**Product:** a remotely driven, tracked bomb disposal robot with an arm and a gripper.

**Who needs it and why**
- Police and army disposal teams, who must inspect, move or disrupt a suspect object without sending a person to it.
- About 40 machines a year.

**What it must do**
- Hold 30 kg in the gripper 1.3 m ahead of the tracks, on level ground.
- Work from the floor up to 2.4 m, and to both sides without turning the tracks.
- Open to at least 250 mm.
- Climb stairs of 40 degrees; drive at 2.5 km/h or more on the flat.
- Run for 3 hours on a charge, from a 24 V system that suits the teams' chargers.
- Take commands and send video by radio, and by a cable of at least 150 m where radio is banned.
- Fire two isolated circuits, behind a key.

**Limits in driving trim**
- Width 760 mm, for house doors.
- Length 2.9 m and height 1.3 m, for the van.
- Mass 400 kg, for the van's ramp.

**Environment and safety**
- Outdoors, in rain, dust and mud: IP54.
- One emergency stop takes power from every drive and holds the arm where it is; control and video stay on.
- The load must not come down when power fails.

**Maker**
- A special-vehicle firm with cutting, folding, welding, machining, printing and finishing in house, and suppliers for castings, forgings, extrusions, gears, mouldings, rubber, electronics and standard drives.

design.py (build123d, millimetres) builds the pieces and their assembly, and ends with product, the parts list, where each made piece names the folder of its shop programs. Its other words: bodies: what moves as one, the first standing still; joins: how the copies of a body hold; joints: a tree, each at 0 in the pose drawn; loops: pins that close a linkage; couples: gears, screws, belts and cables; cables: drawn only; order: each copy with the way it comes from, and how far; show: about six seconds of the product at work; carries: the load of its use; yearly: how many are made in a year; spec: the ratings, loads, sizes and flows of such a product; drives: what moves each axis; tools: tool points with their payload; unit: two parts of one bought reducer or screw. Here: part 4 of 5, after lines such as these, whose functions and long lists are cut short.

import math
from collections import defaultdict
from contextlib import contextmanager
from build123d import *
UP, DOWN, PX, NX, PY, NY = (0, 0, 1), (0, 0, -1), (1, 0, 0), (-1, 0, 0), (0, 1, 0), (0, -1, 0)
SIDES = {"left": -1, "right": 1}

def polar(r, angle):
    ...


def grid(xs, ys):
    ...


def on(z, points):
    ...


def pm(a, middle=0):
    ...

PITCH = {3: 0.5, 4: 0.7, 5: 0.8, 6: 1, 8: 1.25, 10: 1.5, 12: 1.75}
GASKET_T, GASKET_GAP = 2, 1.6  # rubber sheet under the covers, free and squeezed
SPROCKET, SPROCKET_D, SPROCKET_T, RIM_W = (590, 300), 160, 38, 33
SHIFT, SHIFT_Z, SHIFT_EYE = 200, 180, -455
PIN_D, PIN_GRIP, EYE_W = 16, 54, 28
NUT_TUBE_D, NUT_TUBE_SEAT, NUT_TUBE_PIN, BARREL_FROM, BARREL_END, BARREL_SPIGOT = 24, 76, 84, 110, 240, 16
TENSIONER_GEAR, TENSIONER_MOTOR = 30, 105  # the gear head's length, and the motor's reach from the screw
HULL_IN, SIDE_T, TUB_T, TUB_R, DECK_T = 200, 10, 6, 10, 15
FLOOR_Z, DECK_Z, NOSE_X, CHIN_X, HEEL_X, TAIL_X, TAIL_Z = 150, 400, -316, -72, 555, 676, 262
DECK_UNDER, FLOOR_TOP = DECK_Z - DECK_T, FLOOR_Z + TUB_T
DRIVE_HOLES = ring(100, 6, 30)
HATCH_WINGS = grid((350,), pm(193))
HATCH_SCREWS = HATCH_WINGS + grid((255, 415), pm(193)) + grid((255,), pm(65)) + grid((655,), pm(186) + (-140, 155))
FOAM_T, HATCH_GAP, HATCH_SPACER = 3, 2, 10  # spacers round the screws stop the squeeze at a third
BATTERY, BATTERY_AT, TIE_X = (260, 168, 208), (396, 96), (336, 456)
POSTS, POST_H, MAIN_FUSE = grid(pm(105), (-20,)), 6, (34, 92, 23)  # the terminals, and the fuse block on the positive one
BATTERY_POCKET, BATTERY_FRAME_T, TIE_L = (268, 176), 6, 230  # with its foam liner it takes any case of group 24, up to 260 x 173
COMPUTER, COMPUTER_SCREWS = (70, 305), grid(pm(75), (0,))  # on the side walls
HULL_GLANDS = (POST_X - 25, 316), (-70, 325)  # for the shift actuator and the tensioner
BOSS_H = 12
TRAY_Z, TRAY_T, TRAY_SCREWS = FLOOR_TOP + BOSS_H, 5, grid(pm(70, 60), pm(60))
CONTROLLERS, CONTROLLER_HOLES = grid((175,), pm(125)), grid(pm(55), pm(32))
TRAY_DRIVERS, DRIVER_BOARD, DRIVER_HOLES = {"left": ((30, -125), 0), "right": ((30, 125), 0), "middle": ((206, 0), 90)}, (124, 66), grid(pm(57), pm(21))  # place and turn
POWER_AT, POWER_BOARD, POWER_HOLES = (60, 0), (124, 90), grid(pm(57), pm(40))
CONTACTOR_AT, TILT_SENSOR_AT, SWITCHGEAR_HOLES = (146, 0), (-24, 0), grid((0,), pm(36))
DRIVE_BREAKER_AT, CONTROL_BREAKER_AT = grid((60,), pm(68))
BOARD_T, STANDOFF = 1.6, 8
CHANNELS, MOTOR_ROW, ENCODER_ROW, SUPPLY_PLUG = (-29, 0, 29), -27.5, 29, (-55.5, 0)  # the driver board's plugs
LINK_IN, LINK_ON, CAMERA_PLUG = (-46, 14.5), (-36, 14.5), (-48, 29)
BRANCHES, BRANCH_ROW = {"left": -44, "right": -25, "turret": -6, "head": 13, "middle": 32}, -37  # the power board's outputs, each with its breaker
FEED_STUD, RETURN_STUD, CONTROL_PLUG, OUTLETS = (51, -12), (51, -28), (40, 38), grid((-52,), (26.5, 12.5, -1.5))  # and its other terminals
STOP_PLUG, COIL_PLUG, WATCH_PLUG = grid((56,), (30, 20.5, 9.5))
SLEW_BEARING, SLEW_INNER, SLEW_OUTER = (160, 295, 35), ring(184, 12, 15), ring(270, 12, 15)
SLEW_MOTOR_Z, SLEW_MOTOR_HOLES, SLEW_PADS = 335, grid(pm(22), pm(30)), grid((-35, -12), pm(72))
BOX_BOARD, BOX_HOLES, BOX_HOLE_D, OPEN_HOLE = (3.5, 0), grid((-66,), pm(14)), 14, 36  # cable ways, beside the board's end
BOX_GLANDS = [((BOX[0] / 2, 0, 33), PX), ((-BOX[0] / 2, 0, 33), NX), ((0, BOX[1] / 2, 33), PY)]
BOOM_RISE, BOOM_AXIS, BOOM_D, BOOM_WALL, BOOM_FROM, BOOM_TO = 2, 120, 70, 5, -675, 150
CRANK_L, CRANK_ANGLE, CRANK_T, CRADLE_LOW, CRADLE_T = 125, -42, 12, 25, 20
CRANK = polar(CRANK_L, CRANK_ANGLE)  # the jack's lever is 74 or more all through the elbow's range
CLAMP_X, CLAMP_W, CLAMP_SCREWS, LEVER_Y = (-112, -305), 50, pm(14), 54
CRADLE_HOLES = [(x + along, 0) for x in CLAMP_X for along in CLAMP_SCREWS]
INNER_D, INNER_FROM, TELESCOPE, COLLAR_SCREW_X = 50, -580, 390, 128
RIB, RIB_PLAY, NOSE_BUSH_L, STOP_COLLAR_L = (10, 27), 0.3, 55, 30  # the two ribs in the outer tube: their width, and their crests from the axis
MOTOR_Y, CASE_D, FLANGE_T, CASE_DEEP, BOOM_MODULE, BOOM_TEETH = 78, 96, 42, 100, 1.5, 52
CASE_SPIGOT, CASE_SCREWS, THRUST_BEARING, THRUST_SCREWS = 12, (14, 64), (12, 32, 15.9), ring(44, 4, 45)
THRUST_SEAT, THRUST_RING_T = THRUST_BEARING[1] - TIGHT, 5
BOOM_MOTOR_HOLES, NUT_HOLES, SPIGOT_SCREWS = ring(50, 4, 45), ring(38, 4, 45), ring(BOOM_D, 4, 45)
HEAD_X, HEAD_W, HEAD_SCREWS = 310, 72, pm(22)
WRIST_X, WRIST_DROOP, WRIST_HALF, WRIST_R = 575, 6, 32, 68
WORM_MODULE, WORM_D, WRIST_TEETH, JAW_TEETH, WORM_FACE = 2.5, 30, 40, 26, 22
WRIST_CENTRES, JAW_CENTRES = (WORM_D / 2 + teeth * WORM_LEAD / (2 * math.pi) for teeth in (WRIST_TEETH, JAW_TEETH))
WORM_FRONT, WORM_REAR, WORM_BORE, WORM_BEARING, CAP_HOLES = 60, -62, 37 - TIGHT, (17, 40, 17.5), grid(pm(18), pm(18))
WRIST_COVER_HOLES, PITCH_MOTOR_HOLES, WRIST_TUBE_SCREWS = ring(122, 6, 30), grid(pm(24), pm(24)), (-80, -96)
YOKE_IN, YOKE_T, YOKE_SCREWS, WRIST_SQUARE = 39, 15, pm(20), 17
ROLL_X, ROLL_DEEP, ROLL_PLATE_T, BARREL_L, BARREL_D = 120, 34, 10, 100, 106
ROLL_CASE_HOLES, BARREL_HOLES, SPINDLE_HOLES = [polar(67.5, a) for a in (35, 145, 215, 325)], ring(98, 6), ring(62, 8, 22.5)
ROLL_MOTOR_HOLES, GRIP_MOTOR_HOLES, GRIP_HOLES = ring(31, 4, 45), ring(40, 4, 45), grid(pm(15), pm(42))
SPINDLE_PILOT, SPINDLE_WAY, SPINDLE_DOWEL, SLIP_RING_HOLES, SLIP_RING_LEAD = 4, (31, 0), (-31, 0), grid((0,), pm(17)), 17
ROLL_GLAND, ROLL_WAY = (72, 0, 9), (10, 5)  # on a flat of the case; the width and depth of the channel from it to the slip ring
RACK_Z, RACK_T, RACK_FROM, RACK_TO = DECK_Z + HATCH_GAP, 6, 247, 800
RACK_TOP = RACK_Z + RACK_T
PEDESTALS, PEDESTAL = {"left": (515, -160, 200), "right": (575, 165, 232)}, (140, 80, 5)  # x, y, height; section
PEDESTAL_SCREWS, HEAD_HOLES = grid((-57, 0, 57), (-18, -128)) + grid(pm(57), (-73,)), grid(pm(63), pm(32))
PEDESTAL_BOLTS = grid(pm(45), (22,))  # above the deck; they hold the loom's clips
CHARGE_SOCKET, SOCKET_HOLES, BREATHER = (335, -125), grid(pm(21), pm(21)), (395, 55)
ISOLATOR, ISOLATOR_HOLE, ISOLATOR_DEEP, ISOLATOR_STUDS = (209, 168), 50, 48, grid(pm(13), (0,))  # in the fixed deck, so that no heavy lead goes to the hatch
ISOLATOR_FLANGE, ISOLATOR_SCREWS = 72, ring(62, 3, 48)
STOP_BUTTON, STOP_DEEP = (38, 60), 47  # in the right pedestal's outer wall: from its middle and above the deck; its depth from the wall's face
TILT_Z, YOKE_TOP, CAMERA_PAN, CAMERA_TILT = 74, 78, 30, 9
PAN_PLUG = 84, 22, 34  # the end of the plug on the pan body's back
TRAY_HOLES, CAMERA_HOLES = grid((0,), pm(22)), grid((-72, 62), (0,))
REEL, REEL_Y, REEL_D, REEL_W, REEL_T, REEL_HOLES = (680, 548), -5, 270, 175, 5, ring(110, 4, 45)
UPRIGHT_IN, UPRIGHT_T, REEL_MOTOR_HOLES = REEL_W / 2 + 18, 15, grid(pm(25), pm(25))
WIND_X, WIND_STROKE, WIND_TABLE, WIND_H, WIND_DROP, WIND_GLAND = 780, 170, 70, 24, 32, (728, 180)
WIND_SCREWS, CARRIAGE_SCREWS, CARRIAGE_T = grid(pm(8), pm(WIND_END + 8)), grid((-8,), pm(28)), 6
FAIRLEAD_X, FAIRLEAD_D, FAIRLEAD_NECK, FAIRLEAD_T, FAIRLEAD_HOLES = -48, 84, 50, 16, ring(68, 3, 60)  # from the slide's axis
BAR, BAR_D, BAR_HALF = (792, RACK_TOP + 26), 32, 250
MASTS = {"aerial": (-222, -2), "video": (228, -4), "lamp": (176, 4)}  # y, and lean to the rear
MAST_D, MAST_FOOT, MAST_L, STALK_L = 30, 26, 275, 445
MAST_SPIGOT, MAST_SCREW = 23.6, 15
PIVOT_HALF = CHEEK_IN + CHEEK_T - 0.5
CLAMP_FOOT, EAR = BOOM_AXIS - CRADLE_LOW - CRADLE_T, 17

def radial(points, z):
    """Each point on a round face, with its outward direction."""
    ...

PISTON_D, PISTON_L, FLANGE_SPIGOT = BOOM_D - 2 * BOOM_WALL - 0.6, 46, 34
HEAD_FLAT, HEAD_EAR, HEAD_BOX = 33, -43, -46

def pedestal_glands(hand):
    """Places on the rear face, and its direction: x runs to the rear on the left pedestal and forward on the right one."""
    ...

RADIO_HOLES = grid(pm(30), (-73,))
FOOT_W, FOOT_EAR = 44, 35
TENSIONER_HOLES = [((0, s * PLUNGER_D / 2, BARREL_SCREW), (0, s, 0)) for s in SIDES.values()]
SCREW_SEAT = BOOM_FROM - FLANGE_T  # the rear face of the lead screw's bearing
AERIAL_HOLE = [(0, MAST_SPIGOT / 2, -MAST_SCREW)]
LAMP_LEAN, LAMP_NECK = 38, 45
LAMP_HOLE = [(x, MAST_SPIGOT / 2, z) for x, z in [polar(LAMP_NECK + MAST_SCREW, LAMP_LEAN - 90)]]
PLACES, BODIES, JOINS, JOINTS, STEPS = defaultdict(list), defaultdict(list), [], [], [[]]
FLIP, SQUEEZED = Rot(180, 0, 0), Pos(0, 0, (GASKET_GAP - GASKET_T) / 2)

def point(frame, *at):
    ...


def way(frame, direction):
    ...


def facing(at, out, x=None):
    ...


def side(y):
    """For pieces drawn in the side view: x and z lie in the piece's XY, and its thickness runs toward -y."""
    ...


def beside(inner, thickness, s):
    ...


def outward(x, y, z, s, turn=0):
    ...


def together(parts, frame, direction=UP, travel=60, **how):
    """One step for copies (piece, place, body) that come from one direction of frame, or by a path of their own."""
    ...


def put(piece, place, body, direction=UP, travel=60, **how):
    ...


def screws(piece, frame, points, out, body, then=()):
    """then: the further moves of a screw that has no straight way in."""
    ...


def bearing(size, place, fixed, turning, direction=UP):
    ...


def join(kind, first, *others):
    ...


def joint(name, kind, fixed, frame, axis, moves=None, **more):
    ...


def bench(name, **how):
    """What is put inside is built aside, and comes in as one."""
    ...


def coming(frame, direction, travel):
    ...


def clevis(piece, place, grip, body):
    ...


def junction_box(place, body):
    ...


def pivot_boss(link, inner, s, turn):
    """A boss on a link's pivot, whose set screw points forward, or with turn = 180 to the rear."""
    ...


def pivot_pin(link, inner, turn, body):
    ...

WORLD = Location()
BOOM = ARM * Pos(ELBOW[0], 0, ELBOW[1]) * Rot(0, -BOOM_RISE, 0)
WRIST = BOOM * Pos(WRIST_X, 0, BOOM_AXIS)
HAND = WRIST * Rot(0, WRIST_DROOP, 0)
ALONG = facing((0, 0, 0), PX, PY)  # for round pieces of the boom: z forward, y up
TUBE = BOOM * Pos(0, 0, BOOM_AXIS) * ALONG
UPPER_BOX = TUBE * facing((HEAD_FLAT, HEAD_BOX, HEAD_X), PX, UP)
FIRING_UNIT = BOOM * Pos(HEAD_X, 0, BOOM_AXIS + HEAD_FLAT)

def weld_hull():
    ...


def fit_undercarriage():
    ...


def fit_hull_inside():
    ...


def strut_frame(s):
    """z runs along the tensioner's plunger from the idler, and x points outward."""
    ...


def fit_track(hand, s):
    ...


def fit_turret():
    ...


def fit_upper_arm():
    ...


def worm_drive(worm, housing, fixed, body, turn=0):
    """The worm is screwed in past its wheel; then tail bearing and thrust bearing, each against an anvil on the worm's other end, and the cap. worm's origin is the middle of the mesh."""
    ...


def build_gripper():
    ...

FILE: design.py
def build_wrist():
    housing = put("Wrist housing", WRIST * side(WRIST_HALF), "inner tube", PX)
    for s in SIDES.values():
        screws("Button screw M5x12", WRIST, [(x, s * WRIST_HALF, 0) for x in WRIST_TUBE_SCREWS], (0, s, 0), "inner tube")
    axle = HAND * side(0)
    with bench("wrist shaft", **coming(axle, UP, 90)):
        shaft = put("Wrist shaft", axle, "wrist")
        for s in (-1, 1):
            put("Key 8x7 long", axle * facing((s * 8.5, 0, 0), (s, 0, 0), UP), "wrist", travel=10)
        put("Wrist wheel", axle, "wrist", travel=80)
    for k, s in enumerate(SIDES.values()):
        cover = WRIST * outward(0, WRIST_HALF, 0, s)
        with bench(f"wrist cover {k + 1}", **coming(cover, UP, 50)):
            name = put("Wrist cover", cover, "inner tube")
            outer, inner = bearing(6005, cover * Pos(0, 0, -16), "inner tube", "wrist", DOWN)
            join("press", name, outer, put("Seal 25", cover * Pos(0, 0, -1), "inner tube"))
        join("press", shaft, inner)
        screws("Sunk screw M5x12", cover, on(6, WRIST_COVER_HOLES), UP, "inner tube")
    worm, turn = WRIST * facing((0, 0, WRIST_CENTRES), PX, UP), -WRIST_TEETH * WRIST_DROOP
    worm_drive(worm, housing, "inner tube", "pitch worm", turn)
    motor = worm * Pos(0, 0, WORM_REAR)
    together([("Pitch gearmotor", motor, "inner tube"), ("Pitch gearmotor shaft", motor * Rot(0, 0, turn), "pitch worm")], motor, DOWN, 30)
    screws("Screw M5x16", motor, on(-8, PITCH_MOTOR_HOLES), DOWN, "inner tube")
    for s in SIDES.values():
        put("Yoke arm", HAND * beside(YOKE_IN, YOKE_T, s), "wrist", (0, 0, -s))
        end = HAND * outward(0, YOKE_IN + YOKE_T, 0, s)
        put("Washer 8", end, "wrist")
        screws("Button screw M8x16", end, [(0, 0, 2)], UP, "wrist")
    joint("wrist pitch", "hinge", "inner tube", WRIST, NY, "wrist", range=[WRIST_DROOP - 115, WRIST_DROOP + 100])
    case = HAND * Pos(ROLL_X, 0, 0) * ALONG
    put("Roll case", case, "wrist", travel=40)
    screws("Small gland", case, [ROLL_GLAND], PX, "wrist")
    screws("Button screw M8x25", case, on(10, grid(pm(YOKE_IN + YOKE_T / 2), YOKE_SCREWS)), UP, "wrist")
    with bench("gripper", **coming(case, UP, 60)):
        build_gripper()
    screws("Screw M5x20", case, on(ROLL_DEEP + ROLL_PLATE_T, ROLL_CASE_HOLES), UP, "wrist")
    screws("Screw M4x16", case, on(0, SLIP_RING_HOLES), DOWN, "wrist")


def build_boom():
    tube, nose = put("Outer tube", TUBE, "boom"), TUBE * Pos(0, 0, BOOM_TO)
    with bench("cradle", **coming(TUBE, UP, 520)):
        cranks = []
        for s in SIDES.values():
            cranks.append(put("Cradle crank", BOOM * beside(PIN_GRIP / 2 - CRANK_T, CRANK_T, s), "boom", (0, 0, -s)))
            join("weld", cranks[-1], put("Cradle boss", pivot_boss(BOOM, PIN_GRIP / 2, s, 0), "boom"))
        join("weld", put("Cradle bar", BOOM * Pos(0, 0, CRADLE_LOW), "boom"), *cranks)
        clamps = together([("Boom clamp", TUBE * Pos(0, 0, x - CLAMP_W / 2), "boom") for x in CLAMP_X], BOOM)
        screws("Screw M10x40", BOOM, on(CRADLE_LOW, CRADLE_HOLES), DOWN, "boom")
    together([("Clamping lever", BOOM * Pos(x, LEVER_Y, BOOM_AXIS + EAR) * Rot(0, 0, a), "boom") for x, a in zip(CLAMP_X, (-125, -140))], BOOM, travel=35)
    join("clamp", tube, *clamps)
    put("Nose bush", nose, "boom")
    with bench("collar", **coming(nose, UP, 50)):
        join("press", put("Nose collar", nose, "boom"), put("Wiper", nose * Pos(0, 0, 5), "boom", DOWN))
    put("Collar lever", BOOM * Pos(COLLAR_SCREW_X, 0, BOOM_AXIS + BOOM_D / 2 + 12) * Rot(0, 0, -150), "boom", travel=15)
    screws("Dog screw", TUBE, [(0, -INNER_D / 2 - 26.5, COLLAR_SCREW_X)], NY, "boom")  # locks collar and bush to the outer tube
    rear, seat = TUBE * Pos(0, 0, BOOM_FROM), TUBE * Pos(0, 0, SCREW_SEAT)
    with bench("telescope", **coming(TUBE, DOWN, 1250)):
        piston = TUBE * Pos(0, 0, INNER_FROM)
        inner = put("Inner tube", TUBE, "inner tube")
        join("glue", inner, put("Stop collar", nose * Pos(0, 0, -NOSE_BUSH_L - TELESCOPE - STOP_COLLAR_L), "inner tube", DOWN, 300))  # with retaining compound
        put("Piston", piston, "inner tube", DOWN)
        for s in SIDES.values():
            screws("Button screw M6x12", piston, [(0, s * INNER_D / 2, 14)], (0, s, 0), "inner tube")
        _, screw = together([("Lead nut", piston * Pos(0, 0, -PISTON_L), "inner tube"), ("Lead screw", seat, "lead screw")], TUBE, DOWN, 460)
        screws("Screw M5x16", piston, on(-PISTON_L - 8, NUT_HOLES), DOWN, "inner tube")
    flange = put("Boom flange", rear, "boom", DOWN, 120)
    for at, out in radial(SPIGOT_SCREWS, 18):
        screws("Button screw M6x16", rear, [at], out, "boom")
    outer, inner = bearing(3201, seat, "boom", "lead screw", DOWN)
    join("press", flange, outer)
    join("press", screw, inner)
    put("Key 4x4", seat * facing((3.5, 0, -10), PX, UP), "lead screw", travel=6)
    put("Thrust ring", seat * FLIP, "boom")
    screws("Sunk screw M5x12", seat * FLIP, on(THRUST_RING_T, THRUST_SCREWS), UP, "boom")
    motor, turn = rear * Pos(MOTOR_Y, 0, 0) * FLIP, Rot(0, 0, 180 / BOOM_TEETH)
    _, shaft = together([("Boom gearmotor", motor, "boom"), ("Boom gearmotor shaft", motor * turn, "boom pinion")], motor, path=[way(motor, (0, 0, -64)), way(motor, (100, 0, 0))])
    screws("Screw M5x50", motor, on(FLANGE_T, BOOM_MOTOR_HOLES), UP, "boom")
    put("Boom gear", seat * Pos(0, 0, -20), "lead screw", DOWN)
    put("Lock nut M10", seat * Pos(0, 0, -20) * FLIP, "lead screw")
    join("glue", shaft, put("Boom gear", motor * turn * Pos(0, 0, FLANGE_T + 20) * FLIP, "boom pinion", DOWN))
    case = seat * Pos(0, 0, CASE_SPIGOT) * FLIP
    put("Gear case", case, "boom")
    for s in SIDES.values():
        screws("Button screw M4x12", case, [(x, s * CASE_D / 2, CASE_SPIGOT / 2) for x in CASE_SCREWS], (0, s, 0), "boom")
    joint("elbow", "hinge", "upper arm", BOOM, NY, "boom", range=[-100, 5])
    joint("telescope", "slide", "boom", TUBE, UP, "inner tube", range=[0, TELESCOPE])
    joint("lead screw", "hinge", "boom", seat, UP)
    joint("boom pinion", "hinge", "boom", motor, DOWN)
    head = TUBE * Pos(0, 0, HEAD_X)
    join("clamp", "Inner tube-1", put("Head clamp", head * Pos(0, 0, -HEAD_W / 2), "inner tube", travel=260))
    build_wrist()
    put("Firing unit", FIRING_UNIT, "inner tube", travel=100)
    screws("Screw M6x55", FIRING_UNIT, on(8, grid(HEAD_SCREWS, (HEAD_EAR,))), UP, "inner tube")
    junction_box(UPPER_BOX, "inner tube")


def fit_boom():
    with bench("boom", **coming(BOOM, UP, 220)):
        build_boom()
    pivot_pin(BOOM, PIN_GRIP / 2, 0, "boom")
    for s in SIDES.values():
        end = BOOM * outward(0, PIVOT_HALF, 0, s)
        put("Keeper washer", end, "boom")
        screws("Button screw M8x12", end, [(0, 0, 1.5)], UP, "boom")
    clevis("Clevis pin", BOOM * outward(CRANK[0], 0, CRANK[1], 1, 180), PIN_GRIP, "boom")


def pedestal_frame(hand):
    x, y, high = PEDESTALS[hand]
    return Pos(x, y, RACK_TOP + high) * Rot(0, 0, 90 + 90 * SIDES[hand])


def pan_frame(hand):
    return Pos(pedestal_frame(hand).position) * Pos(0, 0, RACK_T) * Rot(0, 0, CAMERA_PAN)


def tilt_frame(hand):
    return pan_frame(hand) * Pos(0, 0, TILT_Z) * Rot(0, -CAMERA_TILT, 0)


def mast_frame(name):
    y, lean = MASTS[name]
    return Pos(BAR[0], y, BAR[1]) * Rot(0, lean, 0)


def mast_top(name):
    return mast_frame(name) * Pos(0, 0, MAST_FOOT + (STALK_L if name == "lamp" else MAST_L)) * Rot(0, 0, 25)


LAMP = mast_top("lamp") * Pos(0, 0, LAMP_NECK) * Rot(0, LAMP_LEAN, 0)


STOP = pedestal_frame("right") * facing((STOP_BUTTON[0], -PEDESTAL[1] / 2, STOP_BUTTON[1] - PEDESTALS["right"][2]), NY, PX)
WIND = Pos(WIND_X, REEL_Y, RACK_Z)


def battery_frame(s):
    return Pos(BATTERY_AT[0], s * BATTERY_AT[1], FLOOR_TOP) * Rot(0, 0, 90 + 90 * s)


def fit_level_wind():
    table = WIND * Pos(0, -WIND_STROKE / 2, 0)
    together([("Level wind slide", WIND, "hull"), ("Level wind table", table, "level wind")], WIND, DOWN)
    screws("Screw M5x30", WIND, on(-WIND_H, WIND_SCREWS), DOWN, "hull")
    under = table * Pos(0, 0, -WIND_DROP - CARRIAGE_T)
    with bench("fairlead", **coming(WIND, DOWN, 60)):
        join("weld", put("Fairlead carriage", under, "level wind"), put("Cable guide", under * facing((6, 0, 0), PX, DOWN), "level wind", PX))
        put("Fairlead", under * Pos(FAIRLEAD_X, 0, 0), "level wind", DOWN)
        screws("Button screw M5x12", under * Pos(FAIRLEAD_X, 0, 0), on(CARRIAGE_T, FAIRLEAD_HOLES), UP, "level wind")
    screws("Button screw M5x12", under, on(0, CARRIAGE_SCREWS), DOWN, "level wind")
    screws("Gland", WORLD, on(RACK_TOP, [WIND_GLAND]), UP, "hull")
    joint("level wind", "slide", "hull", table, PY, range=[0, WIND_STROKE])


def fit_rear_deck():
    switch, socket = Pos(*ISOLATOR, DECK_Z + GASKET_GAP), Pos(*CHARGE_SOCKET, RACK_TOP + GASKET_GAP)
    for piece, place in (("Isolator gasket", Pos(*ISOLATOR, DECK_Z) * SQUEEZED), ("Isolator", switch)):
        put(piece, place, "hull", path=[[0, 0, 72], [60, 0, 0], [0, 0, 100]])
    screws("Screw M4x16", switch, on(5, ISOLATOR_SCREWS), UP, "hull")
    screws("Tie rod", WORLD, on(FLOOR_TOP + TIE_L + 2, grid(TIE_X, (0,))), UP, "hull")
    for s in SIDES.values():
        pocket = battery_frame(s)
        join("glue", "Battery frame-1", put("Battery liner", pocket, "hull", path=[[0, 0, 20], [10, -s * 10, 0], [0, 0, 240]]))
        put("Battery", pocket, "hull", travel=260)
    put("Battery clamp", Pos(0, 0, FLOOR_TOP + BATTERY[2]), "hull")
    screws("Lock nut M6", WORLD, on(FLOOR_TOP + BATTERY[2] + 6, grid(TIE_X, (0,))), UP, "hull")
    positive, *posts = [battery_frame(s) * Pos(*at, BATTERY[2] + POST_H) for s in SIDES.values() for at in POSTS]
    put("Main fuse", positive, "hull")
    together([("Button screw M8x12", post, "hull") for post in (positive * Pos(0, 0, 3), *posts)], WORLD, travel=30)
    put("Hatch gasket", Pos(0, 0, DECK_Z + (HATCH_GAP - FOAM_T) / 2), "hull")
    screws("Hatch spacer", WORLD, on(DECK_Z, HATCH_SCREWS), UP, "hull")
    with bench("rear deck", **coming(WORLD, UP, 140)):
        deck = put("Rear deck", Pos(0, 0, RACK_Z), "hull")
        join("weld", deck, *together([("Deck stay", side(y + 3), "hull") for y in pm(HULL_IN + SIDE_T / 2)], WORLD, DOWN))
        uprights = together([("Reel upright", Pos(0, REEL_Y, 0) * beside(UPRIGHT_IN, UPRIGHT_T, s), "hull") for s in SIDES.values()], WORLD)
        brackets = together([("Bar bracket", side(y + 5), "hull") for y in pm(146)], WORLD)
        bar = put("Rear bar", outward(BAR[0], 0, BAR[1], 1), "hull", travel=480)
        join("weld", deck, *uprights, *brackets)
        join("weld", bar, *brackets)
        for hand in SIDES:
            tube = put(f"{hand.title()} pedestal", pedestal_frame(hand) * Pos(0, 0, -PEDESTALS[hand][2]), "hull")
            join("weld", tube, deck, put("Pedestal top", pedestal_frame(hand), "hull"))
        for upright, s in zip(uprights, SIDES.values()):
            join("press", upright, put("Bush 20", Pos(0, REEL_Y, 0) * outward(REEL[0], -UPRIGHT_IN, REEL[1], -s), "hull", travel=18))
        screws("Open grommet", WORLD, on(RACK_Z, [at[:2] for at in PEDESTALS.values()]), DOWN, "hull")
        put("Socket gasket", Pos(*CHARGE_SOCKET, RACK_TOP) * SQUEEZED, "hull")
        put("Charge socket", socket, "hull")
        screws("Button screw M4x12", socket, on(4, SOCKET_HOLES), UP, "hull")
        put("Stop button", STOP, "hull")
        put("Stop contacts", STOP * Pos(0, 0, -PEDESTAL[2]), "hull", path=[way(STOP, (0, 0, -12)), way(STOP, (-STOP_BUTTON[0], 100, 0)), way(STOP, (0, 0, 100))])  # in by the window
        join("glue", deck, *screws("Breather", WORLD, on(RACK_TOP, [BREATHER]), UP, "hull"))
        for hand in SIDES:
            screws("Button screw M8x12", pedestal_frame(hand), [(x, -PEDESTAL[1] / 2, z - PEDESTALS[hand][2]) for x, z in PEDESTAL_BOLTS], NY, "hull")
    screws("Button screw M6x16", WORLD, on(RACK_TOP, HATCH_SCREWS[len(HATCH_WINGS):]), UP, "hull")
    together([("Wing screw", Pos(*at, RACK_TOP), "hull") for at in HATCH_WINGS], WORLD, travel=18)
    screws("Gland", pedestal_frame("left"), *pedestal_glands("left"), "hull")

    reel = Pos(REEL[0], REEL_Y, REEL[1]) * side(0)
    with bench("reel", **coming(WORLD, UP, 300)):
        put("Reel core", reel, "reel")
        for end in (reel, reel * FLIP):
            put("Reel flange", end * Pos(0, 0, REEL_W / 2), "reel")
            put("Reel hub", end * Pos(0, 0, REEL_W / 2 + REEL_T), "reel")
            screws("Button screw M5x20", end, on(REEL_W / 2 + REEL_T + 5, REEL_HOLES), UP, "reel")
        put("Fibre cable", reel * Pos(0, 0, -REEL_W / 2), "reel", in_place="wound")
    for end, unit, turn in ((reel, "Rotary joint", 180), (reel * FLIP, "Reel gearmotor", -90)):
        face = end * Pos(0, 0, UPRIGHT_IN + UPRIGHT_T) * FLIP
        together([(unit, face * Rot(0, 0, turn), "hull"), (f"{unit} shaft", face, "reel")], face, DOWN, 40)
        screws("Screw M5x16", face, on(-6, REEL_MOTOR_HOLES), DOWN, "hull")
    joint("reel", "hinge", "hull", reel, UP)
    fit_level_wind()
    screws("Gland", pedestal_frame("right"), *pedestal_glands("right"), "hull")

    for hand, radio in zip(SIDES, ("Data radio", "Video transmitter")):
        top, pan, tilt = pedestal_frame(hand), pan_frame(hand), tilt_frame(hand)
        cover = top * side(-PEDESTAL[1] / 2 - GASKET_GAP)
        put("Pedestal gasket", top * side(-PEDESTAL[1] / 2) * SQUEEZED, "hull")
        with bench(f"{hand} cover", **coming(cover, UP, 60)):
            put("Pedestal cover", cover, "hull")
            put(radio, cover * Rot(0, 180, 0), "hull")
            screws("Button screw M4x10", cover, on(3, RADIO_HOLES), UP, "hull")
        screws("Button screw M5x10", cover, on(3, PEDESTAL_SCREWS), UP, "hull")
        base, tray = top * Pos(0, 0, RACK_T), tilt * Pos(0, 0, YOKE_TOP)
        together([("Pan-tilt base", base, "hull"), ("Pan-tilt body", pan, f"{hand} pan"), ("Pan-tilt yoke", tilt, f"{hand} tilt")], WORLD)
        screws("Button screw M5x12", base, on(6, HEAD_HOLES), UP, "hull")
        put("Camera tray", tray * side(0), f"{hand} tilt", PY)
        screws("Button screw M6x10", tray, on(3, TRAY_HOLES), UP, f"{hand} tilt")
        put("Zoom camera", tray * Pos(0, 0, 3), f"{hand} tilt", path=[way(tray, (0, 0, 1.5)), way(tray, (-80, 0, 0)), way(tray, (0, 0, 100))])
        screws("Button screw M6x12", tray, on(0, CAMERA_HOLES), DOWN, f"{hand} tilt", [way(tray, (0, -200, 0))])
        joint(f"{hand} pan", "hinge", "hull", pan, UP, range=[-178 - CAMERA_PAN, 178 - CAMERA_PAN])
        joint(f"{hand} tilt", "hinge", f"{hand} pan", tilt, PY, range=[CAMERA_TILT - 55, CAMERA_TILT + 55])

    for name, tube, long, head in (("lamp", "Lamp stalk", STALK_L, "Lamp"), ("video", "Mast", MAST_L, "Video aerial"), ("aerial", "Mast", MAST_L, "Whip aerial")):
        mast = mast_frame(name)
        out = math.copysign(1, MASTS[name][0])
        foot = mast * Rot(0, 0, 180) * side(FOOT_W / 2)
        join("clamp", bar, put("Mast foot", foot, "hull", path=[[0, 100 * out, 0]]))
        screws("Screw M8x30", foot, [(FOOT_EAR, 16, FOOT_W / 2)], PY, "hull")
        put(tube, mast_top(name) * Pos(0, 0, -long), "hull")
        screws("Set screw M6x8", foot, [(0, 48, FOOT_W / 2 + MAST_D / 2 + 8)], UP, "hull")
        put(head, LAMP if name == "lamp" else mast_top(name), "hull", path=[way(mast, (0, 0, 50))])
        screws("Button screw M5x12", mast_top(name), [(0, MAST_D / 2, -MAST_SCREW)], PY, "hull", [way(mast_top(name), (200, 0, 0))])
    for s in SIDES.values():
        join("press", bar, *screws("Tube plug", WORLD, [(BAR[0], s * BAR_HALF, BAR[1])], (0, s, 0), "hull"))


LOOPS = []
weld_hull()
fit_hull_inside()
fit_undercarriage()
for hand_, sign_ in SIDES.items():
    fit_track(hand_, sign_)
fit_turret()
fit_upper_arm()
fit_boom()
fit_rear_deck()


# ---------------------------------------------------------------- the pieces

SHEET, ALU, STAINLESS, C45, BRONZE = "aluminium 5052-H32", "aluminium 6061-T6", "stainless steel 303", "steel C45", "phosphor bronze"
GREEN, OLIVE, BLACK, ANODISED, NATURAL = "#2c3d2a paint", "#66694f paint", "#1c1e20 paint", "#23262a anodised aluminium", "anodised aluminium"

MADE = {
    (SHEET, GREEN): ["Hull tub", "Hull side", "Deck", "Drive post", "Shift lug", "Tray boss", "Battery frame", "Front panel", "Panel frame", "Saddle seat"],
    (SHEET, OLIVE): ["Nose plate"],
    (SHEET, BLACK): ["Rear deck", "Deck stay", "Bar bracket", "Rear bar", "Cable guide", "Reel upright", "Left pedestal", "Right pedestal", "Pedestal top", "Pedestal cover",
                     "Sprocket guard", "Turret plate", "Turret skirt", "Cheek", "Cheek cover", "Cheek web", "Handle", "Jack lug", "Box lid", "Arm side", "Arm horn", "Arm floor",
                     "Arm tie", "Pin boss", "Arm hood", "Cradle bar", "Cradle crank", "Cradle boss", "Camera tray", "Reel flange", "Arm roof", "Fairlead carriage"],
    (SHEET, "aluminium"): ["Tray", "Battery clamp", "Thrust ring"],
    (ALU, ANODISED): ["Saddle", "Cross member", "Wheel beam", "Road wheel", "Idler wheel", "Sprocket rim", "Drive housing", "Tensioner block", "Tensioner barrel",
                      "Idler head", "Track rail", "Junction box", "Wire spool", "Boom clamp", "Outer tube", "Nose collar", "Inner tube", "Gear case", "Head clamp", "Wrist housing",
                      "Wrist cover", "Worm cap", "Yoke arm", "Roll case", "Roll plate", "Roll barrel", "Roll spindle", "Gripper case", "Gripper cover", "Finger plate",
                      "Finger spacer", "Reel core", "Reel hub", "Mast foot", "Mast", "Lamp stalk", "Fairlead"],
    (ALU, NATURAL): ["Slew bracket", "Turret hub", "Boom flange", "Stop collar", "Roll spacer"],
    (STAINLESS, "stainless steel"): ["Axle", "Pivot pin", "Drive sleeve", "Spool axle", "Spool spacer", "Guide shaft"],
    ("stainless steel 420", "stainless steel"): ["Clevis pin", "Lift pin", "Jack pin", "Tensioner plunger"],  # bar that is sold tempered
    ("aluminium 7075-T6", ANODISED): ["Sprocket"],
    ("alloy steel 42CrMo4", "blackened steel"): ["Drive shaft", "Wrist shaft", "Jaw shaft", "Worm", "Finger tip", "Slew pinion", "Roll pinion"],
    (C45, "blackened steel"): ["Slew gear", "Boom gear", "Roll gear"],
    (BRONZE, "bronze"): ["Nose bush", "Piston"],
    ("HDPE", "black plastic"): ["Wear strip"],
    ("rubber NR", "#2b2d2f rubber"): ["Track", "Track tread"],  # 80 Shore A; the nylon fabric that faces the lugs is left out
    ("rubber EPDM", "black rubber"): ["Box gasket", "Pedestal gasket", "Isolator gasket", "Socket gasket"],
    ("foam", "black rubber"): ["Hatch gasket", "Battery liner"],
    ("FR4", "green"): ["Driver board", "Power board"],
}
PIECES = {name: {"folder": name.lower().replace(" ", "_"), "material": material, "finish": finish} for (material, finish), names in MADE.items() for name in names}


def threads(d, points, out, depth, male=False, pitch=None):
    return [{"male": male, "d": d, "pitch": pitch or PITCH[d], "from": list(p), "to": [a - depth * b for a, b in zip(p, out)]} for p in points]


def buy(name, parts, material="steel", finish="black paint"):
    """parts: each piece of the unit, with its grams or with its own entries."""
    for piece, own in parts.items():
        PIECES[piece] = {"bought": name, "material": material, "finish": finish, **(own if isinstance(own, dict) else {"grams": own})}


STANDARDS = {"Screw": "ISO4762", "Button screw": "ISO7380", "Sunk screw": "ISO10642", "Set screw": "ISO4026", "Lock nut": "ISO7040", "Dowel": "ISO2338"}
for piece_ in PLACES:
    kind_, _, size_ = piece_.rpartition(" ")
    if kind_ in STANDARDS:
        PIECES[piece_] = {"bought": f"{STANDARDS[kind_]} {size_}", "finish": "stainless steel"}
PIECES.update({"Pin clip": {"bought": "DIN6799 12"}, "Gland": {"bought": "GLAND M16", "finish": "black plastic"}, "Small gland": {"bought": "GLAND M12", "finish": "black plastic"},
               "Tie rod": {"bought": f"ROD M6x{TIE_L}"}})
ORIGIN = [(0, 0, 0)]
PIECES["Tray boss"]["threads"] = threads(6, [(0, 0, BOSS_H)], UP, BOSS_H)
buy("hex flange bolt M10 x 25, serrated, with locking patch, class 8.8, zinc plated, DIN 6921", {"Wheel bolt": {"grams": 30, "threads": threads(10, [(0, 0, -3)], UP, 22, True)}}, finish="zinc steel")
buy("set screw with dog point M10 x 25, with locking patch, ISO 4028", {"Dog screw": {"grams": 11, "threads": threads(10, ORIGIN, UP, 20, True)}}, finish="blackened steel")
buy("hexagon standoff M3 x 8, male and female", {"Standoff": {"grams": 2, "threads": threads(3, ORIGIN, UP, 6, True) + threads(3, [(0, 0, STANDOFF)], UP, 6)}}, "brass", "nickel")
buy("wing screw M6 x 16", {"Wing screw": {"grams": 45, "threads": threads(6, ORIGIN, UP, 16, True)}}, "stainless steel", "stainless steel")
buy("large washer 8.4 x 24 x 2, ISO 7093", {"Washer 8": 6}, "stainless steel", "stainless steel")
buy("repair washer 8.4 x 30 x 1.5", {"Keeper washer": 8}, "stainless steel", "stainless steel")
buy("spacer washer 6.4 x 10 x 2", {"Hatch spacer": 1}, "stainless steel", "stainless steel")
buy("felt washer 20 x 30 x 3", {"Drag washer": 1}, "felt", "dark grey felt")
buy("spring pin 6 x 30, ISO 8752", {"Spring pin": 4}, "stainless spring steel 301", "stainless steel")
buy("shaft end washer 13 x 40 x 8", {"Washer 12": 70}, "stainless steel", "stainless steel")
for piece_, size_, grams_ in (("Key 8x7", "8 x 7 x 25", 10), ("Key 8x7 long", "8 x 7 x 32", 13), ("Key 6x6", "6 x 6 x 45", 12), ("Key 4x4", "4 x 4 x 16", 2)):
    buy(f"parallel key DIN6885 A {size_}, steel C45", {piece_: grams_}, C45, "steel")
for piece_, size_, grams_ in (("Bush 40", "40 x 44 x 30, flange 52", 13), ("Bush 25", "25 x 28 x 16.5, flange 35", 4), ("Bush 20", "20 x 23 x 16.5, flange 30", 3), ("Bush 20 short", "20 x 23 x 9.5, flange 30", 2)):
    buy(f"flanged plain bush {size_}, plastic", {piece_: grams_}, "filled pa6 with solid lubricant", "dark grey plastic")
buy("thrust washer 20 x 36 x 1.5, ISO 6525, plastic", {"Thrust washer": 2}, "filled pa6 with solid lubricant", "dark grey plastic")
for piece_, name_, grams_ in (("Seal 38", "rotary shaft seal 38 x 55 x 7, double lip, nbr", 14), ("Seal 25", "rotary shaft seal 25 x 35 x 7, double lip, nbr", 6),
                              ("Open grommet", "rubber grommet for a 36 mm hole, 6 mm panel, nbr", 6),
                              ("Box grommet", "sealing rubber grommet for a 14 mm hole and a cable of 5 to 10 mm, 8 mm panel, nbr", 2),
                              ("Cable seal", "sealing rubber sleeve for a 5 mm hole and a cable of 3 mm, nbr", 0.2),
                              ("Wiper", "rod wiper seal 50 x 60 x 8, nbr", 7), ("V-ring", "V-ring seal 203 x 14 for shafts of 205 to 215, nbr", 85)):
    buy(name_, {piece_: grams_}, "rubber NBR", "black rubber")
for size_, name_, grams_ in ((6004, "ball bearing 6004-2RS NR, 20 x 42 x 12, with snap ring", 70), (6005, "ball bearing 6005-2RS, 25 x 47 x 12", 80), (6006, "ball bearing 6006-2RS, 30 x 55 x 13", 116),
                             (6904, "ball bearing 6904-2RS, 20 x 37 x 9", 36), (6814, "ball bearing 6814-2RS, 70 x 90 x 10", 135),
                             (3201, "double-row ball bearing 3201-2RS, 12 x 32 x 15.9", 58), (3203, "double-row ball bearing 3203-2RS, 17 x 40 x 17.5", 96)):
    buy(name_, {f"Bearing {size_} outer ring": round(0.65 * grams_), f"Bearing {size_} inner ring": round(0.35 * grams_)}, "bearing steel", "ground steel")
buy("bolted crossed roller bearing 160 x 295 x 35, static 173 kN",
    {"Slewing bearing outer ring": 6546, "Slewing bearing inner ring": {"grams": 4854, "threads": threads(10, on(SLEW_BEARING[2], SLEW_INNER), UP, SLEW_BEARING[2])}}, "bearing steel", "ground steel")
buy("clamping lever M8 x 30, lever 85 mm", {"Clamping lever": {"grams": 130, "threads": threads(8, ORIGIN, UP, 30, True)}}, "zinc die casting")
buy("clamping lever M8 x 12, lever 55 mm", {"Collar lever": {"grams": 80, "threads": threads(8, ORIGIN, UP, 12, True)}}, "zinc die casting")
buy("galvanised steel cord 1.5 mm, 7 x 7, breaking load 2.4 kN, 180 m, wound", {"Track cord": {"grams": 1600, "flexible": True}}, "steel", "zinc steel")
buy("self-locking screw actuator 24 V 70 W, 3000 N, 4 mm/s, static 10 kN, stroke 50 mm, with position sensor and a force-sensing disc spring pack, IP67",
    {"Tensioner actuator": {"grams": 1050, "threads": [thread for at, out in TENSIONER_HOLES for thread in threads(6, [at], out, 9)]}, "Tensioner nut": {"grams": 340, "finish": "steel"}})
# Both worm drives run in synthetic worm gear grease. Their flanks carry 410 MPa at the wrist and 490 at the jaws, where aluminium bronze bears 660.
for piece_, count_, grams_ in (("Wrist wheel", WRIST_TEETH, 1300), ("Jaw wheel", JAW_TEETH, 620)):
    buy(f"throated worm wheel, module {WORM_MODULE}, {count_} teeth, for a one-start worm of {WORM_D} mm, aluminium bronze CuAl10Fe5Ni5, bored and keyed", {piece_: grams_}, "bronze", "bronze")
buy("sealed lead gel battery 12 V 85 Ah, 260 x 168 x 208, with a handle and M8 terminals", {"Battery": {"grams": 24500, "threads": threads(8, on(BATTERY[2] + POST_H, POSTS), UP, 14)}}, "lead in ABS", "dark grey plastic")
buy("brushless motor controller 24 V, 75 A, 120 A peak, four-quadrant, with brake output", {"Traction controller": 700}, "aluminium", "blue paint")
buy("contactor 24 V 250 A", {"Contactor": 420}, "pa6", "black plastic")
buy("battery terminal fuse block with cover, fuses 200 A and 30 A, breaking 10 kA", {"Main fuse": 160}, "pa6", "red plastic")
buy("self-resetting thermal circuit breaker 24 V 50 A, with covered studs", {"Drive breaker": 80}, "pa6", "red plastic")
buy("self-resetting thermal circuit breaker 24 V 5 A, with covered studs", {"Control breaker": 80}, "pa6", "red plastic")
buy("tilt sensor, two axes, 12 V 0.5 W, with bus output", {"Tilt sensor": 110}, "aluminium", "aluminium")
buy("load pin 16 x 54, 15 kN, with amplifier 5 V, keeper plate and clip groove, IP67", {"Load pin": 170}, "stainless steel", "stainless steel")
buy("control computer 12 V 15 W, with RS-485 and a 3.3 V logic port", {"Computer": 800}, "aluminium", "aluminium")
buy("fibre converter with video switch, 12 V 8 W", {"Fibre converter": 650}, "aluminium", "aluminium")
buy("data radio 433 MHz, 12 V 5 W", {"Data radio": {"grams": 330, "threads": threads(4, on(0, RADIO_HOLES), DOWN, 8)}}, "aluminium", "aluminium")
buy("video transmitter 2.3 GHz, 12 V 8 W", {"Video transmitter": {"grams": 330, "threads": threads(4, on(0, RADIO_HOLES), DOWN, 8)}}, "aluminium", "aluminium")
buy("battery isolator switch 24 V 250 A, flanged, for a 50 mm hole, with two M10 studs, IP67", {"Isolator": 260}, "pa6", "black plastic")
buy("emergency stop button 22 mm, 40 mm head, twist release, IP67", {"Stop button": {"grams": 40, "threads": threads(22, [(0, 0, -1)], UP, 12, True, 1.5)}}, "pa6", "red plastic")
buy("contact block 2 NC 24 V 3 A, with ring nut, for a 22 mm button", {"Stop contacts": {"grams": 35, "threads": threads(22, ORIGIN, UP, 10, pitch=1.5)}}, "pa6", "black plastic")
buy("flanged charging socket 24 V 30 A, 2 poles, with cap and a plug behind, IP67", {"Charge socket": 130}, "pa6", "black plastic")
buy("mushroom vent for a 60 mm hole, 12 cm2 free, with filter mat, IP54", {"Breather": 30}, "pa6", "black plastic")
buy("brushless planetary gear motor 24 V 700 W, 30:1, 100 rpm, 60 N m, 200 N m peak, with brake and encoder",
    {"Drive gearbox": {"grams": 5600, "threads": threads(8, on(-SIDE_T, DRIVE_HOLES), UP, 20)}, "Drive motor": 4700, "Drive brake": 1300, "Drive output": {"grams": 500, "finish": "steel"}})
buy("self-locking linear actuator 24 V 150 W, 4000 N, 15 mm/s, stroke 200, with end switches and potentiometer",
    {"Shift actuator housing": 3600, "Shift actuator motor": 2300, "Shift actuator rod": {"grams": 1500, "finish": "chrome"}}, "aluminium and steel")
buy("worm gear motor 24 V 100 W, 375:1, 8 rpm, 55 N m, with multi-turn absolute encoder",
    {"Slew gearmotor": {"grams": 3600, "threads": threads(6, on(0, SLEW_MOTOR_HOLES), UP, 14)}, "Slew gearmotor shaft": {"grams": 300, "finish": "steel"}}, "aluminium and steel")
buy("ball screw linear actuator 24 V 240 W, 10000 N at 15 mm/s, 21 mm/s unloaded, stroke 340, with brake, slip clutch and potentiometer",
    {"Jack housing": 2900, "Jack eye": 240, "Jack motor": 1500, "Jack rod": {"grams": 1500, "finish": "dark chrome"}}, "aluminium and steel")
# A spring-applied brake (0.1 N m, 0.1 A) under the motor's end cap keeps a hanging load from running the telescope out
buy("planetary gear motor 24 V 60 W, 15:1, 200 rpm, 3 N m, with brake and multi-turn absolute encoder",
    {"Boom gearmotor": {"grams": 3300, "threads": threads(5, on(0, BOOM_MOTOR_HOLES), UP, 12)}, "Boom gearmotor shaft": {"grams": 130, "finish": "steel"}})
buy("trapezoidal lead screw 16 x 4 with flanged bronze nut",
    {"Lead screw": {"grams": 750, "finish": "steel", "threads": threads(10, [(0, 0, -19)], UP, 13, True)}, "Lead nut": {"grams": 190, "material": "bronze", "finish": "bronze"}})
buy("planetary gear motor 52 mm, 24 V 120 W, 62:1, 48 rpm, 18 N m, with brake and multi-turn absolute encoder", {"Pitch gearmotor": 1450, "Pitch gearmotor shaft": {"grams": 80, "finish": "steel"}})
buy("planetary gear motor 52 mm, 24 V 50 W, 200:1, 15 rpm, 20 N m, with spring-applied brake 0.1 N m and multi-turn absolute encoder on four cores",
    {"Grip gearmotor": {"grams": 1400, "threads": threads(5, on(0, GRIP_MOTOR_HOLES), UP, 9.5) + threads(6, [(0, 0, -128)], DOWN, 9)}, "Grip gearmotor shaft": {"grams": 80, "finish": "steel"}})
buy("planetary gear motor 40 mm, 24 V 30 W, 169:1, 18 rpm, 9 N m, with brake and multi-turn absolute encoder",
    {"Roll gearmotor": {"grams": 600, "threads": threads(3, on(0, ROLL_MOTOR_HOLES), UP, 8)}, "Roll gearmotor shaft": {"grams": 45, "finish": "steel"}})
buy("pancake slip ring, 12 ways, 5 A, with plugs", {"Slip ring stator": {"grams": 35, "threads": threads(4, on(0, SLIP_RING_HOLES), DOWN, 8)}, "Slip ring rotor": 15}, "pa6", "black plastic")
buy("wide-angle gripper camera with ring lamp, 12 V 3 W, IP66", {"Gripper camera": 150}, "aluminium")
buy("firing unit 12 V 2 W, two isolated channels, with arming key and bus input, IP66", {"Firing unit": 800}, "aluminium")
buy("drive camera with lamp, 12 V 6 W, IP66", {"Drive camera": 400}, "aluminium")
buy("zoom camera 18x, 12 V 6 W, IP66", {"Zoom camera": {"grams": 1100, "threads": threads(6, on(0, CAMERA_HOLES), DOWN, 12)}}, "aluminium", "#34383c paint")
buy("pan-tilt servo head 24 V 20 W, with a worm gear motor for each axis, 5 N m, 30 deg/s, IP66",
    {"Pan-tilt base": 350, "Pan-tilt body": 1600, "Pan-tilt yoke": {"grams": 400, "threads": threads(6, on(YOKE_TOP, TRAY_HOLES), UP, 8)}}, "aluminium", "#b4b6b8 paint")
buy("worm gear motor 24 V 60 W, 110 rpm, with slip clutch 3 N m and an encoder on its output", {"Reel gearmotor": 950, "Reel gearmotor shaft": {"grams": 90, "finish": "steel"}})
buy("optical rotary joint, one fibre, flanged", {"Rotary joint": 260, "Rotary joint shaft": 90}, "stainless steel", "dark grey paint")
buy("lead screw slide with gear motor 24 V 10 W, 100 N, 10 mm/s, stroke 170, self-locking, dry running, with encoder, IP65",
    {"Level wind slide": 620, "Level wind table": {"grams": 90, "threads": threads(5, on(-WIND_DROP, CARRIAGE_SCREWS), DOWN, 7)}}, "aluminium")
buy("field fibre cable 4.5 mm, bend-insensitive G.657.A2, 200 m, wound", {"Fibre cable": 3600}, "TPU", "#7c8068 plastic")
buy("twin firing wire, 50 m, wound", {"Firing wire": 600}, "PVC", "#4a3238 plastic")  # a stock: lengths are pulled off by hand for the firing unit's terminals
buy("whip aerial 433 MHz", {"Whip aerial": {"grams": 180, "threads": threads(5, AERIAL_HOLE, PY, 12)}}, "rubber and brass", "black plastic")
buy("video aerial 2.3 GHz in a radome, on a stem", {"Video aerial": {"grams": 520, "threads": threads(5, AERIAL_HOLE, PY, 12)}}, "aluminium and ABS", "#a9aa9c plastic")
buy("ribbed tube end plug for round tube 32 x 4", {"Tube plug": 4}, "LDPE", "black plastic")
buy("LED flood lamp 24 V 15 W, IP67", {"Lamp": {"grams": 380, "threads": threads(5, LAMP_HOLE, PY, 12)}}, "aluminium")


# ---------------------------------------------------------------- cables
#
# Supply rails
#   24 V main, 200 A: two batteries in series, the main fuse on the positive terminal, isolator, contactor; 35 mm2 cable to both traction controllers (68 A each on 45 degrees,
#     120 A for seconds).
#   Charging, 20 A: from the socket on the rear deck by 4 mm2 to a 30 A fuse of its own on the same terminal. These two fuses lie under the hatch; all others are breakers that reset themselves.
#   24 V drives, 50 A: from the contactor through the drive breaker, by 10 mm2 to the power board's feed stud, and back from its return stud. The board has a breaker for each
#     driver board: 30 A for the jacks' board, 10 A for the head's, 15 A for the others.
#   24 V control, 5 A: taken ahead of the contactor through the control breaker, by 1.5 mm2 to its own plug; feeds the power board's converters and, through the stop button, the contactor's coil.
#   12 V, twice 3 A, from those converters. One feeds the fibre converter, the right pedestal and the turret feed (2.8 A), the other the computer, the tilt sensor and the left
#     pedestal (2.2 A). It stays on when the stop button is pressed.
# Drivers, and the cables that reach their loads (a small motor's cable also carries its brake's and its encoder's cores)
#   Traction controllers: each its track's motor by three phases of 16 mm2, and its brake and encoder by a cable beside them. They lie between battery and hull side, so the batteries lift out.
#   Driver board 1, left in the hull: left tensioner with its force and position sensors, slew motor, left shift actuator.
#   Driver board 2, right in the hull: right tensioner, the supply of both pan-tilt heads (by the pedestals' looms), right shift actuator.
#   Driver board 3, in the middle: reel motor, level wind, lamp.
#   Driver board 4, on the turret, by the turret feed through the slewing bearing: elbow jack, shoulder jack with the load pin, telescope motor; the drive camera on its camera plug.
#   Driver board 5, at the boom's head, by the arm harness and the coiled cables: pitch motor, grip motor through the slip ring, roll motor; the gripper camera, through the slip ring,
#     on its camera plug, and the firing unit on its onward link.
#   The link cables chain the computer and boards 1, 3, 2, 4 and 5. From the turret feed on they also carry 12 V, two video lines to the fibre converter's switch, and the supply of board 5.
#   Every arm axis has an absolute encoder or a potentiometer, so its place is known again after a stop. The firing unit needs its key and two commands on the bus.
#   The stop button breaks the contactor's coil circuit, and so does the watchdog when the computer's pulses end: all drives lose their supply, the brakes close, and the worms and screws lock themselves.
#   There is no fan: the controllers give their heat to the tray and the hull.
#   Each lead to the rear deck hangs in a loop ahead of the batteries, so that the deck lifts 250, and then comes apart at a plug.

CABLES = []


def along(body, frame, *stations):
    """Stations (x, y, z) or (x, y, z, direction) of a cable, on one body."""
    return [(body, Vector(point(frame, *s[:3])), Vector(way(frame, s[3])) if s[3:] else None) for s in stations]


def cable(d, *runs, finish="black rubber"):
    stations = [station for run in runs for station in run]
    through = []
    for k, (body, at, heading) in enumerate(stations):
        if heading is None:
            heading = sum(((b[1] - a[1]).normalized() for a, b in zip(stations[max(k - 1, 0):k + 1], stations[max(k - 1, 0) + 1:k + 2])), Vector())
        through.append([body, [round(v, 1) for v in at], [round(v, 3) for v in heading.normalized()]])
    CABLES.append({"d": d, "finish": finish, "through": through})


def coil(body, frame, start, end, d, turns, bunch=1):
    """A coil from start to end; with bunch over 1 its turns crowd toward the end."""
    axis = frame * facing(start, Vector(end) - Vector(start))
    long, count = math.dist(start, end), 4 * turns
    rise = lambda k: long * (0.2 * k / count + 0.8 * (1 - (1 - min(k / count, 1)) ** bunch))
    return along(body, axis, *[(*polar(d / 2, 90 * k), rise(k), (*polar(math.pi * d / 4, 90 * k + 90), rise(k + 0.5) - rise(k - 0.5))) for k in range(count + 1)])


def in_hull(*stations):
    return along("hull", WORLD, *stations)


PLUG_H = 10


def plug(body, board, at):
    return along(body, board, (*at, BOARD_T + PLUG_H, DOWN))


def motor_plug(body, board, channel):
    """A drive's cable ends on its motor plug; its brake and encoder cores branch off to theirs."""
    x = CHANNELS[channel]
    cable(3, backward(plug(body, board, (x, ENCODER_ROW))), along(body, board, (x, 0, 26, NY)), plug(body, board, (x + 2, MOTOR_ROW)))
    return plug(body, board, (x, MOTOR_ROW))


def backward(run):
    return [(body, at, heading and -heading) for body, at, heading in run[::-1]]


def leaving(board, at):
    return backward(plug("hull", board, at))


def on_tray(at, turn=0):
    return Pos(*at, TRAY_Z + TRAY_T + STANDOFF) * Rot(0, 0, turn)


POWER, DRIVERS = on_tray(POWER_AT), {name: on_tray(*where) for name, where in TRAY_DRIVERS.items()}
RED, FINS, FEED_FOOT = "red rubber", HULL_IN - BOSS_H - 44, (85, -38, 258, (1, 0, 1))  # the turret feed's leads come together at its foot


def branch(name):
    return leaving(POWER, (BRANCHES[name], BRANCH_ROW))


def channel(name, k):
    return backward(motor_plug("hull", DRIVERS[name], k))


def slack(y0, y1):
    """A service loop in the bay ahead of the batteries: it hangs down at y0, and rises at y1 to go over them."""
    return in_hull((200, y0, 330, PX), (232, y0, 298, DOWN), (236, y0, 275, DOWN), (242, (y0 + y1) / 2, 245, (0, y1 - y0, 0)), (246, y1, 275, UP), (246, y1, 348, UP), (278, y1, 380, PX))


def wire_supply():
    lug, stud, contact = FLOOR_TOP + BATTERY[2] + POST_H + 2, TRAY_Z + TRAY_T + 32, TRAY_Z + TRAY_T + 72
    front, rear, y = BATTERY_AT[0] + POSTS[0][0], BATTERY_AT[0] + POSTS[1][0], BATTERY_AT[1] - POSTS[0][1]
    fuse, (sx, sy), (dx, dy), (bx, by), (cx, _) = front - MAIN_FUSE[0] / 2, CHARGE_SOCKET, DRIVE_BREAKER_AT, CONTROL_BREAKER_AT, CONTACTOR_AT
    line, load = ((ISOLATOR[0] + x, ISOLATOR[1] - 5, DECK_Z + GASKET_GAP - ISOLATOR_DEEP - 6) for x, _ in ISOLATOR_STUDS[::-1])
    terminal = lambda s, k: (CONTROLLERS[0][0] + 18 * k, s * (CONTROLLERS[1][1] - 5), TRAY_Z + TRAY_T + 48)
    cable(4, in_hull((fuse, 26 - y, lug + 3, NX), (236, -88, 345, DOWN)), slack(-88, -140)[2:], in_hull((sx - 18, sy - 6, RACK_Z - 14, (3, 1, 0))), finish=RED)
    cable(4, in_hull((front, y - 8, lug, NY), (254, 60, 372), (236, 0, 348), (234, -50, 335), (236, -80, 300, DOWN)), slack(-80, -148)[2:], in_hull((sx - 8, sy - 16, RACK_Z - 14, (1, 1, 0))))
    cable(11, in_hull((rear, 8 - y, lug, PY), (rear, 0, lug + 12, PY), (rear, y - 8, lug, PY)))
    cable(11, in_hull((fuse, 56 - y, lug + 3, NX), (212, 0, 366, PY), (212, 70, 354, PY), (*line, PY)), finish=RED)
    cable(11, in_hull((*load, NY), (172, 95, 312), (cx + 4, 62, 258), (cx, 20, contact, NY)), finish=RED)
    cable(11, in_hull((cx - 5, 15, contact, (-3, 1, 0.3)), (112, 34, 240), (bx + 24, by - 4, stud, (-1, 1, -1.2))), finish=RED)
    cable(11, in_hull((cx - 5, -15, contact, (-3, -1, 0.3)), (112, -34, 240), (dx + 24, dy + 4, stud, (-1, -1, -1.2))), finish=RED)
    cable(11, in_hull((cx, -20, contact, NY), (*terminal(-1, 0), NY)), finish=RED)
    cable(11, in_hull((*terminal(-1, -1), PY), (180, 0, 232, PY), (*terminal(1, -1), PY)), finish=RED)
    cable(11, in_hull((front - 8, y, lug, NX), (266, y, lug, NX), (228, y + 6, 334, DOWN), (*terminal(1, 2), DOWN)))
    cable(11, in_hull((*terminal(1, 1), NY), (196, 0, 232, NY), (*terminal(-1, 1), NY)))
    cable(7, in_hull((dx - 18, dy + 4, stud, (1, 2, 1)), (86, -24, 230, (3, 2, 0))), plug("hull", POWER, FEED_STUD), finish=RED)
    cable(7, in_hull((*terminal(-1, 2), (-0.4, 1, 0.4)), (136, -50, 226, (-2, 1.5, -0.3))), plug("hull", POWER, RETURN_STUD))
    cable(3, in_hull((bx - 20, by, stud + 3, UP), (70, 52, 226, (2, -1, 0))), plug("hull", POWER, CONTROL_PLUG), finish=RED)
    cable(3, leaving(POWER, COIL_PLUG), in_hull((118, 34, 212, PY), (134, 42, 216, PX), (cx, 28, 216, NY)))
    for name, at in (("left", (-14, -82, 226)), ("right", (-6, 60, 244)), ("middle", (150, -58, 232))):
        cable(6, branch(name), in_hull(at), plug("hull", DRIVERS[name], SUPPLY_PLUG))
    cable(6, branch("head"), in_hull((74, -38, 232), FEED_FOOT))
    cable(4, leaving(POWER, OUTLETS[0]), in_hull((14, 60, 250), (30, FINS, 280, PY)))
    cable(4, leaving(POWER, OUTLETS[1]), in_hull((30, -20, 236), FEED_FOOT))
    cable(4, leaving(POWER, OUTLETS[2]), in_hull((12, -50, 256), (30, -FINS, 280, NY)))


def wire_hull():
    cable(4, leaving(POWER, WATCH_PLUG), in_hull((114, -30, 262), (108, -FINS, 290, NY)))
    cable(4, in_hull((*TILT_SENSOR_AT, TRAY_Z + TRAY_T + 34, UP), (-16, -40, 250, NY), (14, -FINS, 300, NY)))
    cable(4, in_hull((120, -FINS, 320, PY), (120, FINS, 320, PY)))  # computer to fibre converter
    cable(4, in_hull((COMPUTER[0] - 40, -160, COMPUTER[1] - 55, DOWN), (4, -132, 224)), plug("hull", DRIVERS["left"], LINK_IN))
    cable(4, leaving(DRIVERS["left"], LINK_ON), in_hull((24, -90, 218, PX), (150, -70, 220, PX)), plug("hull", DRIVERS["middle"], LINK_IN))
    cable(4, leaving(DRIVERS["middle"], LINK_ON), in_hull((186, 10, 220, PY), (150, 70, 222, NX), (20, 112, 222)), plug("hull", DRIVERS["right"], LINK_IN))
    cable(4, leaving(DRIVERS["right"], LINK_ON), in_hull((20, 90, 240), (50, -20, 244), FEED_FOOT))
    cable(4, in_hull((70, FINS, 280, NY), (60, 20, 256), (62, -30, 246), FEED_FOOT))  # video
    for hand, s in SIDES.items():
        cable(4, in_hull((COMPUTER[0] + 55, s * 160, COMPUTER[1] - 55, DOWN), (142, s * 152, 215, DOWN)))
        for n, d in enumerate((8, 8, 8, 5)):
            z, x, gap = 378 - 8 * n, SPROCKET[0] + 10 - 7 * n, s * (HULL_IN - 9)
            cable(d, in_hull((223, s * (118 + 10 * n), 200, (2, s, 1)), (250, s * (152 + 6 * n), 228, (0.3, s, 1)), (268 + 6 * n, gap, 285 - 6 * n, (0.4, 0, 1)), (345, gap, z, PX), (516, gap, z, PX),
                             (x - 26, s * 152, z + 2 * n, (0.4, -s, 0)), (x - 6, s * 104, 362, (0.4, -s, -0.5))))
        (x, z), (ahead, high) = HULL_GLANDS
        cable(5, channel(hand, 2), in_hull((100, s * 176, 216, PX), (240, s * 191, 200, PX), (345, s * 190, 240), (x - 22, s * 186, z, PX), (x, s * 204, z, (0, s, 0)),
                                           (x, s * 236, z, (0, s, 0)), (x + 4, s * 262, z - 25, DOWN), (x + 4, s * 270, SHIFT_Z + 78, DOWN)))
        motor = strut_frame(s) * Rot(0, 0, 90 * s)
        cable(5, channel(hand, 0), in_hull((-22, s * 160, 232), (-44, s * 168, 300), (ahead, s * 200, high, (0, s, 0)), (ahead, s * 236, high, (0, s, 0))),
              along("hull", motor, (TENSIONER_MOTOR + 22, 0, BARREL_END + TENSIONER_GEAR / 2 + 14), (TENSIONER_MOTOR, 0, BARREL_END + TENSIONER_GEAR / 2, NX)))
        x, y, high = PEDESTALS[hand]
        top, start = RACK_TOP + high, (COMPUTER[0] + 63, s * 150, 322, (3, -s, 0))
        cable(9, in_hull(start), slack(s * 108, s * 162), in_hull((x - 44, y, 380, PX), (x, y, 416, UP), (x, y - s * 14, 480, UP), (x, y - s * 14, top - 60, UP), (x, y, top + RACK_T, UP)))
        cable(4, channel("right", 1) if s > 0 else leaving(DRIVERS["right"], (CHANNELS[1], MOTOR_ROW)), in_hull((112, s * 104, 290), (start[0], s * FINS, start[2], (0, 3 * s, 1))))  # the head's supply joins the loom
        cable(4, in_hull((x, y, 416, UP), (x + 6, y + s * 10, 450, UP), (x + 6, y + s * 20, top - 110, UP)))
    cable(6, channel("left", 1), in_hull((0, -120, 238), (-50, -60, 240), (-80, -20, SLEW_MOTOR_Z - 70, UP)))


def through_gland(body, frame, at, out, inside=12):
    """From inside a box to the gland's nose."""
    return along(body, frame * facing(at, out), (0, 0, -inside, UP), (0, 0, 26, UP))


def box_leads(body, box, plugs):
    """The runs from a junction box's board out through its three glands and its two grommets. Each has a list of plugs, to which its cores part inside the box."""
    board = box * Pos(*BOX_BOARD, 8 + STANDOFF)
    for k in range(len(CHANNELS)):
        motor_plug(body, board, k)
    runs = []
    for (first, *others), (at, out) in zip(plugs, BOX_GLANDS):
        runs.append(along(body, board, (*first, BOARD_T + PLUG_H, 3 * Vector(out) + Vector(UP))) + through_gland(body, box, at, out, 6))
        for other in others:
            cable(3, backward(plug(body, board, other)), along(body, box, (*(Vector(*other, 55) + Vector(at)) / 2, out)), through_gland(body, box, at, out, 6)[:1])
    for others, at in zip(plugs[len(BOX_GLANDS):], BOX_HOLES):  # the sheath ends beside the board
        runs.append(along(body, box, (*at, 26, DOWN), (*at, -3, DOWN)))
        for other in others:
            cable(4, along(body, box, (*at, 26, UP), (at[0] + 12, at[1], 42, PX)), plug(body, board, other))
    return runs


def wire_rear_deck():
    left, right = ([through_gland("hull", pedestal_frame(hand), at, (-s, 0, 0), 28) for at in pedestal_glands(hand)[0]] for hand, s in SIDES.items())
    radio = lambda hand: along("hull", pedestal_frame(hand), (-SIDES[hand] * 22, -21, -110, DOWN))
    x, y, _ = PEDESTALS["right"]
    rise = lambda k: in_hull((168, 6 + 8 * k, 298, UP))

    def below(k):
        a, b = polar(9, 35 * k - 110)
        return rise(k) + slack(6 + 8 * k, 56 + 8 * k) + in_hull((440, 80 + 8 * k, 384), (x + a - 36, y + b, 386, PX), (x + a, y + b, 412, (0.2, 0, 1)))

    cable(4, leaving(POWER, STOP_PLUG), in_hull((126, 40, 250)), below(0), along("hull", STOP, (-14, -14, -STOP_DEEP - 16), (0, 0, -STOP_DEEP, UP)))
    # Each camera's lead has a loop over its tray, which pays out as the head pans. The cores from the head's plug, for zoom, focus and iris, join it there.
    loops = {"left": along("left tilt", tilt_frame("left"), (200, -48, YOKE_TOP + 60, UP), (170, -46, YOKE_TOP + 165, NX), (140, -46, YOKE_TOP + 105, DOWN), (185, -30, YOKE_TOP + 42),
                           (178, 6, YOKE_TOP + 38), (150, 0, YOKE_TOP + 38, NX)),
             "right": along("right tilt", tilt_frame("right"), (122, -48, YOKE_TOP + 30, UP), (135, -46, YOKE_TOP + 112), (185, -12, YOKE_TOP + 130, PX), (235, 25, YOKE_TOP + 55, DOWN),
                            (200, 10, YOKE_TOP + 32), (150, 0, YOKE_TOP + 38, NX))}
    cable(7, left[0], in_hull((645, -175, 610, UP), (625, -165, 700), (680, -125, 790)), loops["left"])
    cable(7, right[0], in_hull((715, 186, 635, UP), (690, 182, 680), (688, 178, 745, UP)), loops["right"])
    for hand, bow in (("left", (160, -8, 130)), ("right", (120, -22, 115))):
        cable(5, along(f"{hand} pan", pan_frame(hand), (*PAN_PLUG, PX), (110, 18, 56), bow), loops[hand])
    cable(5, left[1], in_hull((622, -178, 540, UP), (REEL[0] - 55, REEL_Y - UPRIGHT_IN - UPRIGHT_T - 46, REEL[1], PX)))
    climb = lambda name: along("hull", mast_frame(name), (-45, 0, 95), (-18, 0, 150, UP)) + along("hull", mast_top(name), (-16, 8, -25, UP))
    cable(6, radio("left"), left[2], in_hull((670, -200, 462), (705, -218, 495)), climb("aerial"), along("hull", mast_top("aerial"), (-16, 8, 0, UP)))
    cable(6, radio("right"), right[2], in_hull((705, 215, 510)), climb("video"), along("hull", mast_top("video"), (-14, 6, 8, (1, 0, 2))))
    cable(6, channel("middle", 2), below(3), in_hull((616, 184, 500, UP), (642, 186, 530, PX)), right[1][1:], in_hull((705, 182, 540)), climb("lamp"), along("hull", LAMP, (-14, 0, -25, UP)))
    # The reel's and the level wind's cores share a sheath from the tray to the pedestal's lowest gland.
    gland = point(pedestal_frame("right"), *pedestal_glands("right")[0][-1])[2]
    cable(3, channel("middle", 1), along("hull", DRIVERS["middle"], ((CHANNELS[0] + CHANNELS[1]) / 2, MOTOR_ROW, 28, NX)), plug("hull", DRIVERS["middle"], (CHANNELS[0], MOTOR_ROW)))
    cable(7, channel("middle", 0), below(2), right[3], in_hull((705, 186, gland, PX), (738, 166, 450, NY), (715, 146, 445, NX), (REEL[0] + 20, 146, 445, NX)))
    cable(5, in_hull((705, 186, gland, PX), (*WIND_GLAND, RACK_TOP + 26, DOWN), (*WIND_GLAND, RACK_Z, DOWN), (748, 180, RACK_Z - 19, PX), (WIND_X - 16, 180, RACK_Z - 17, PX)))
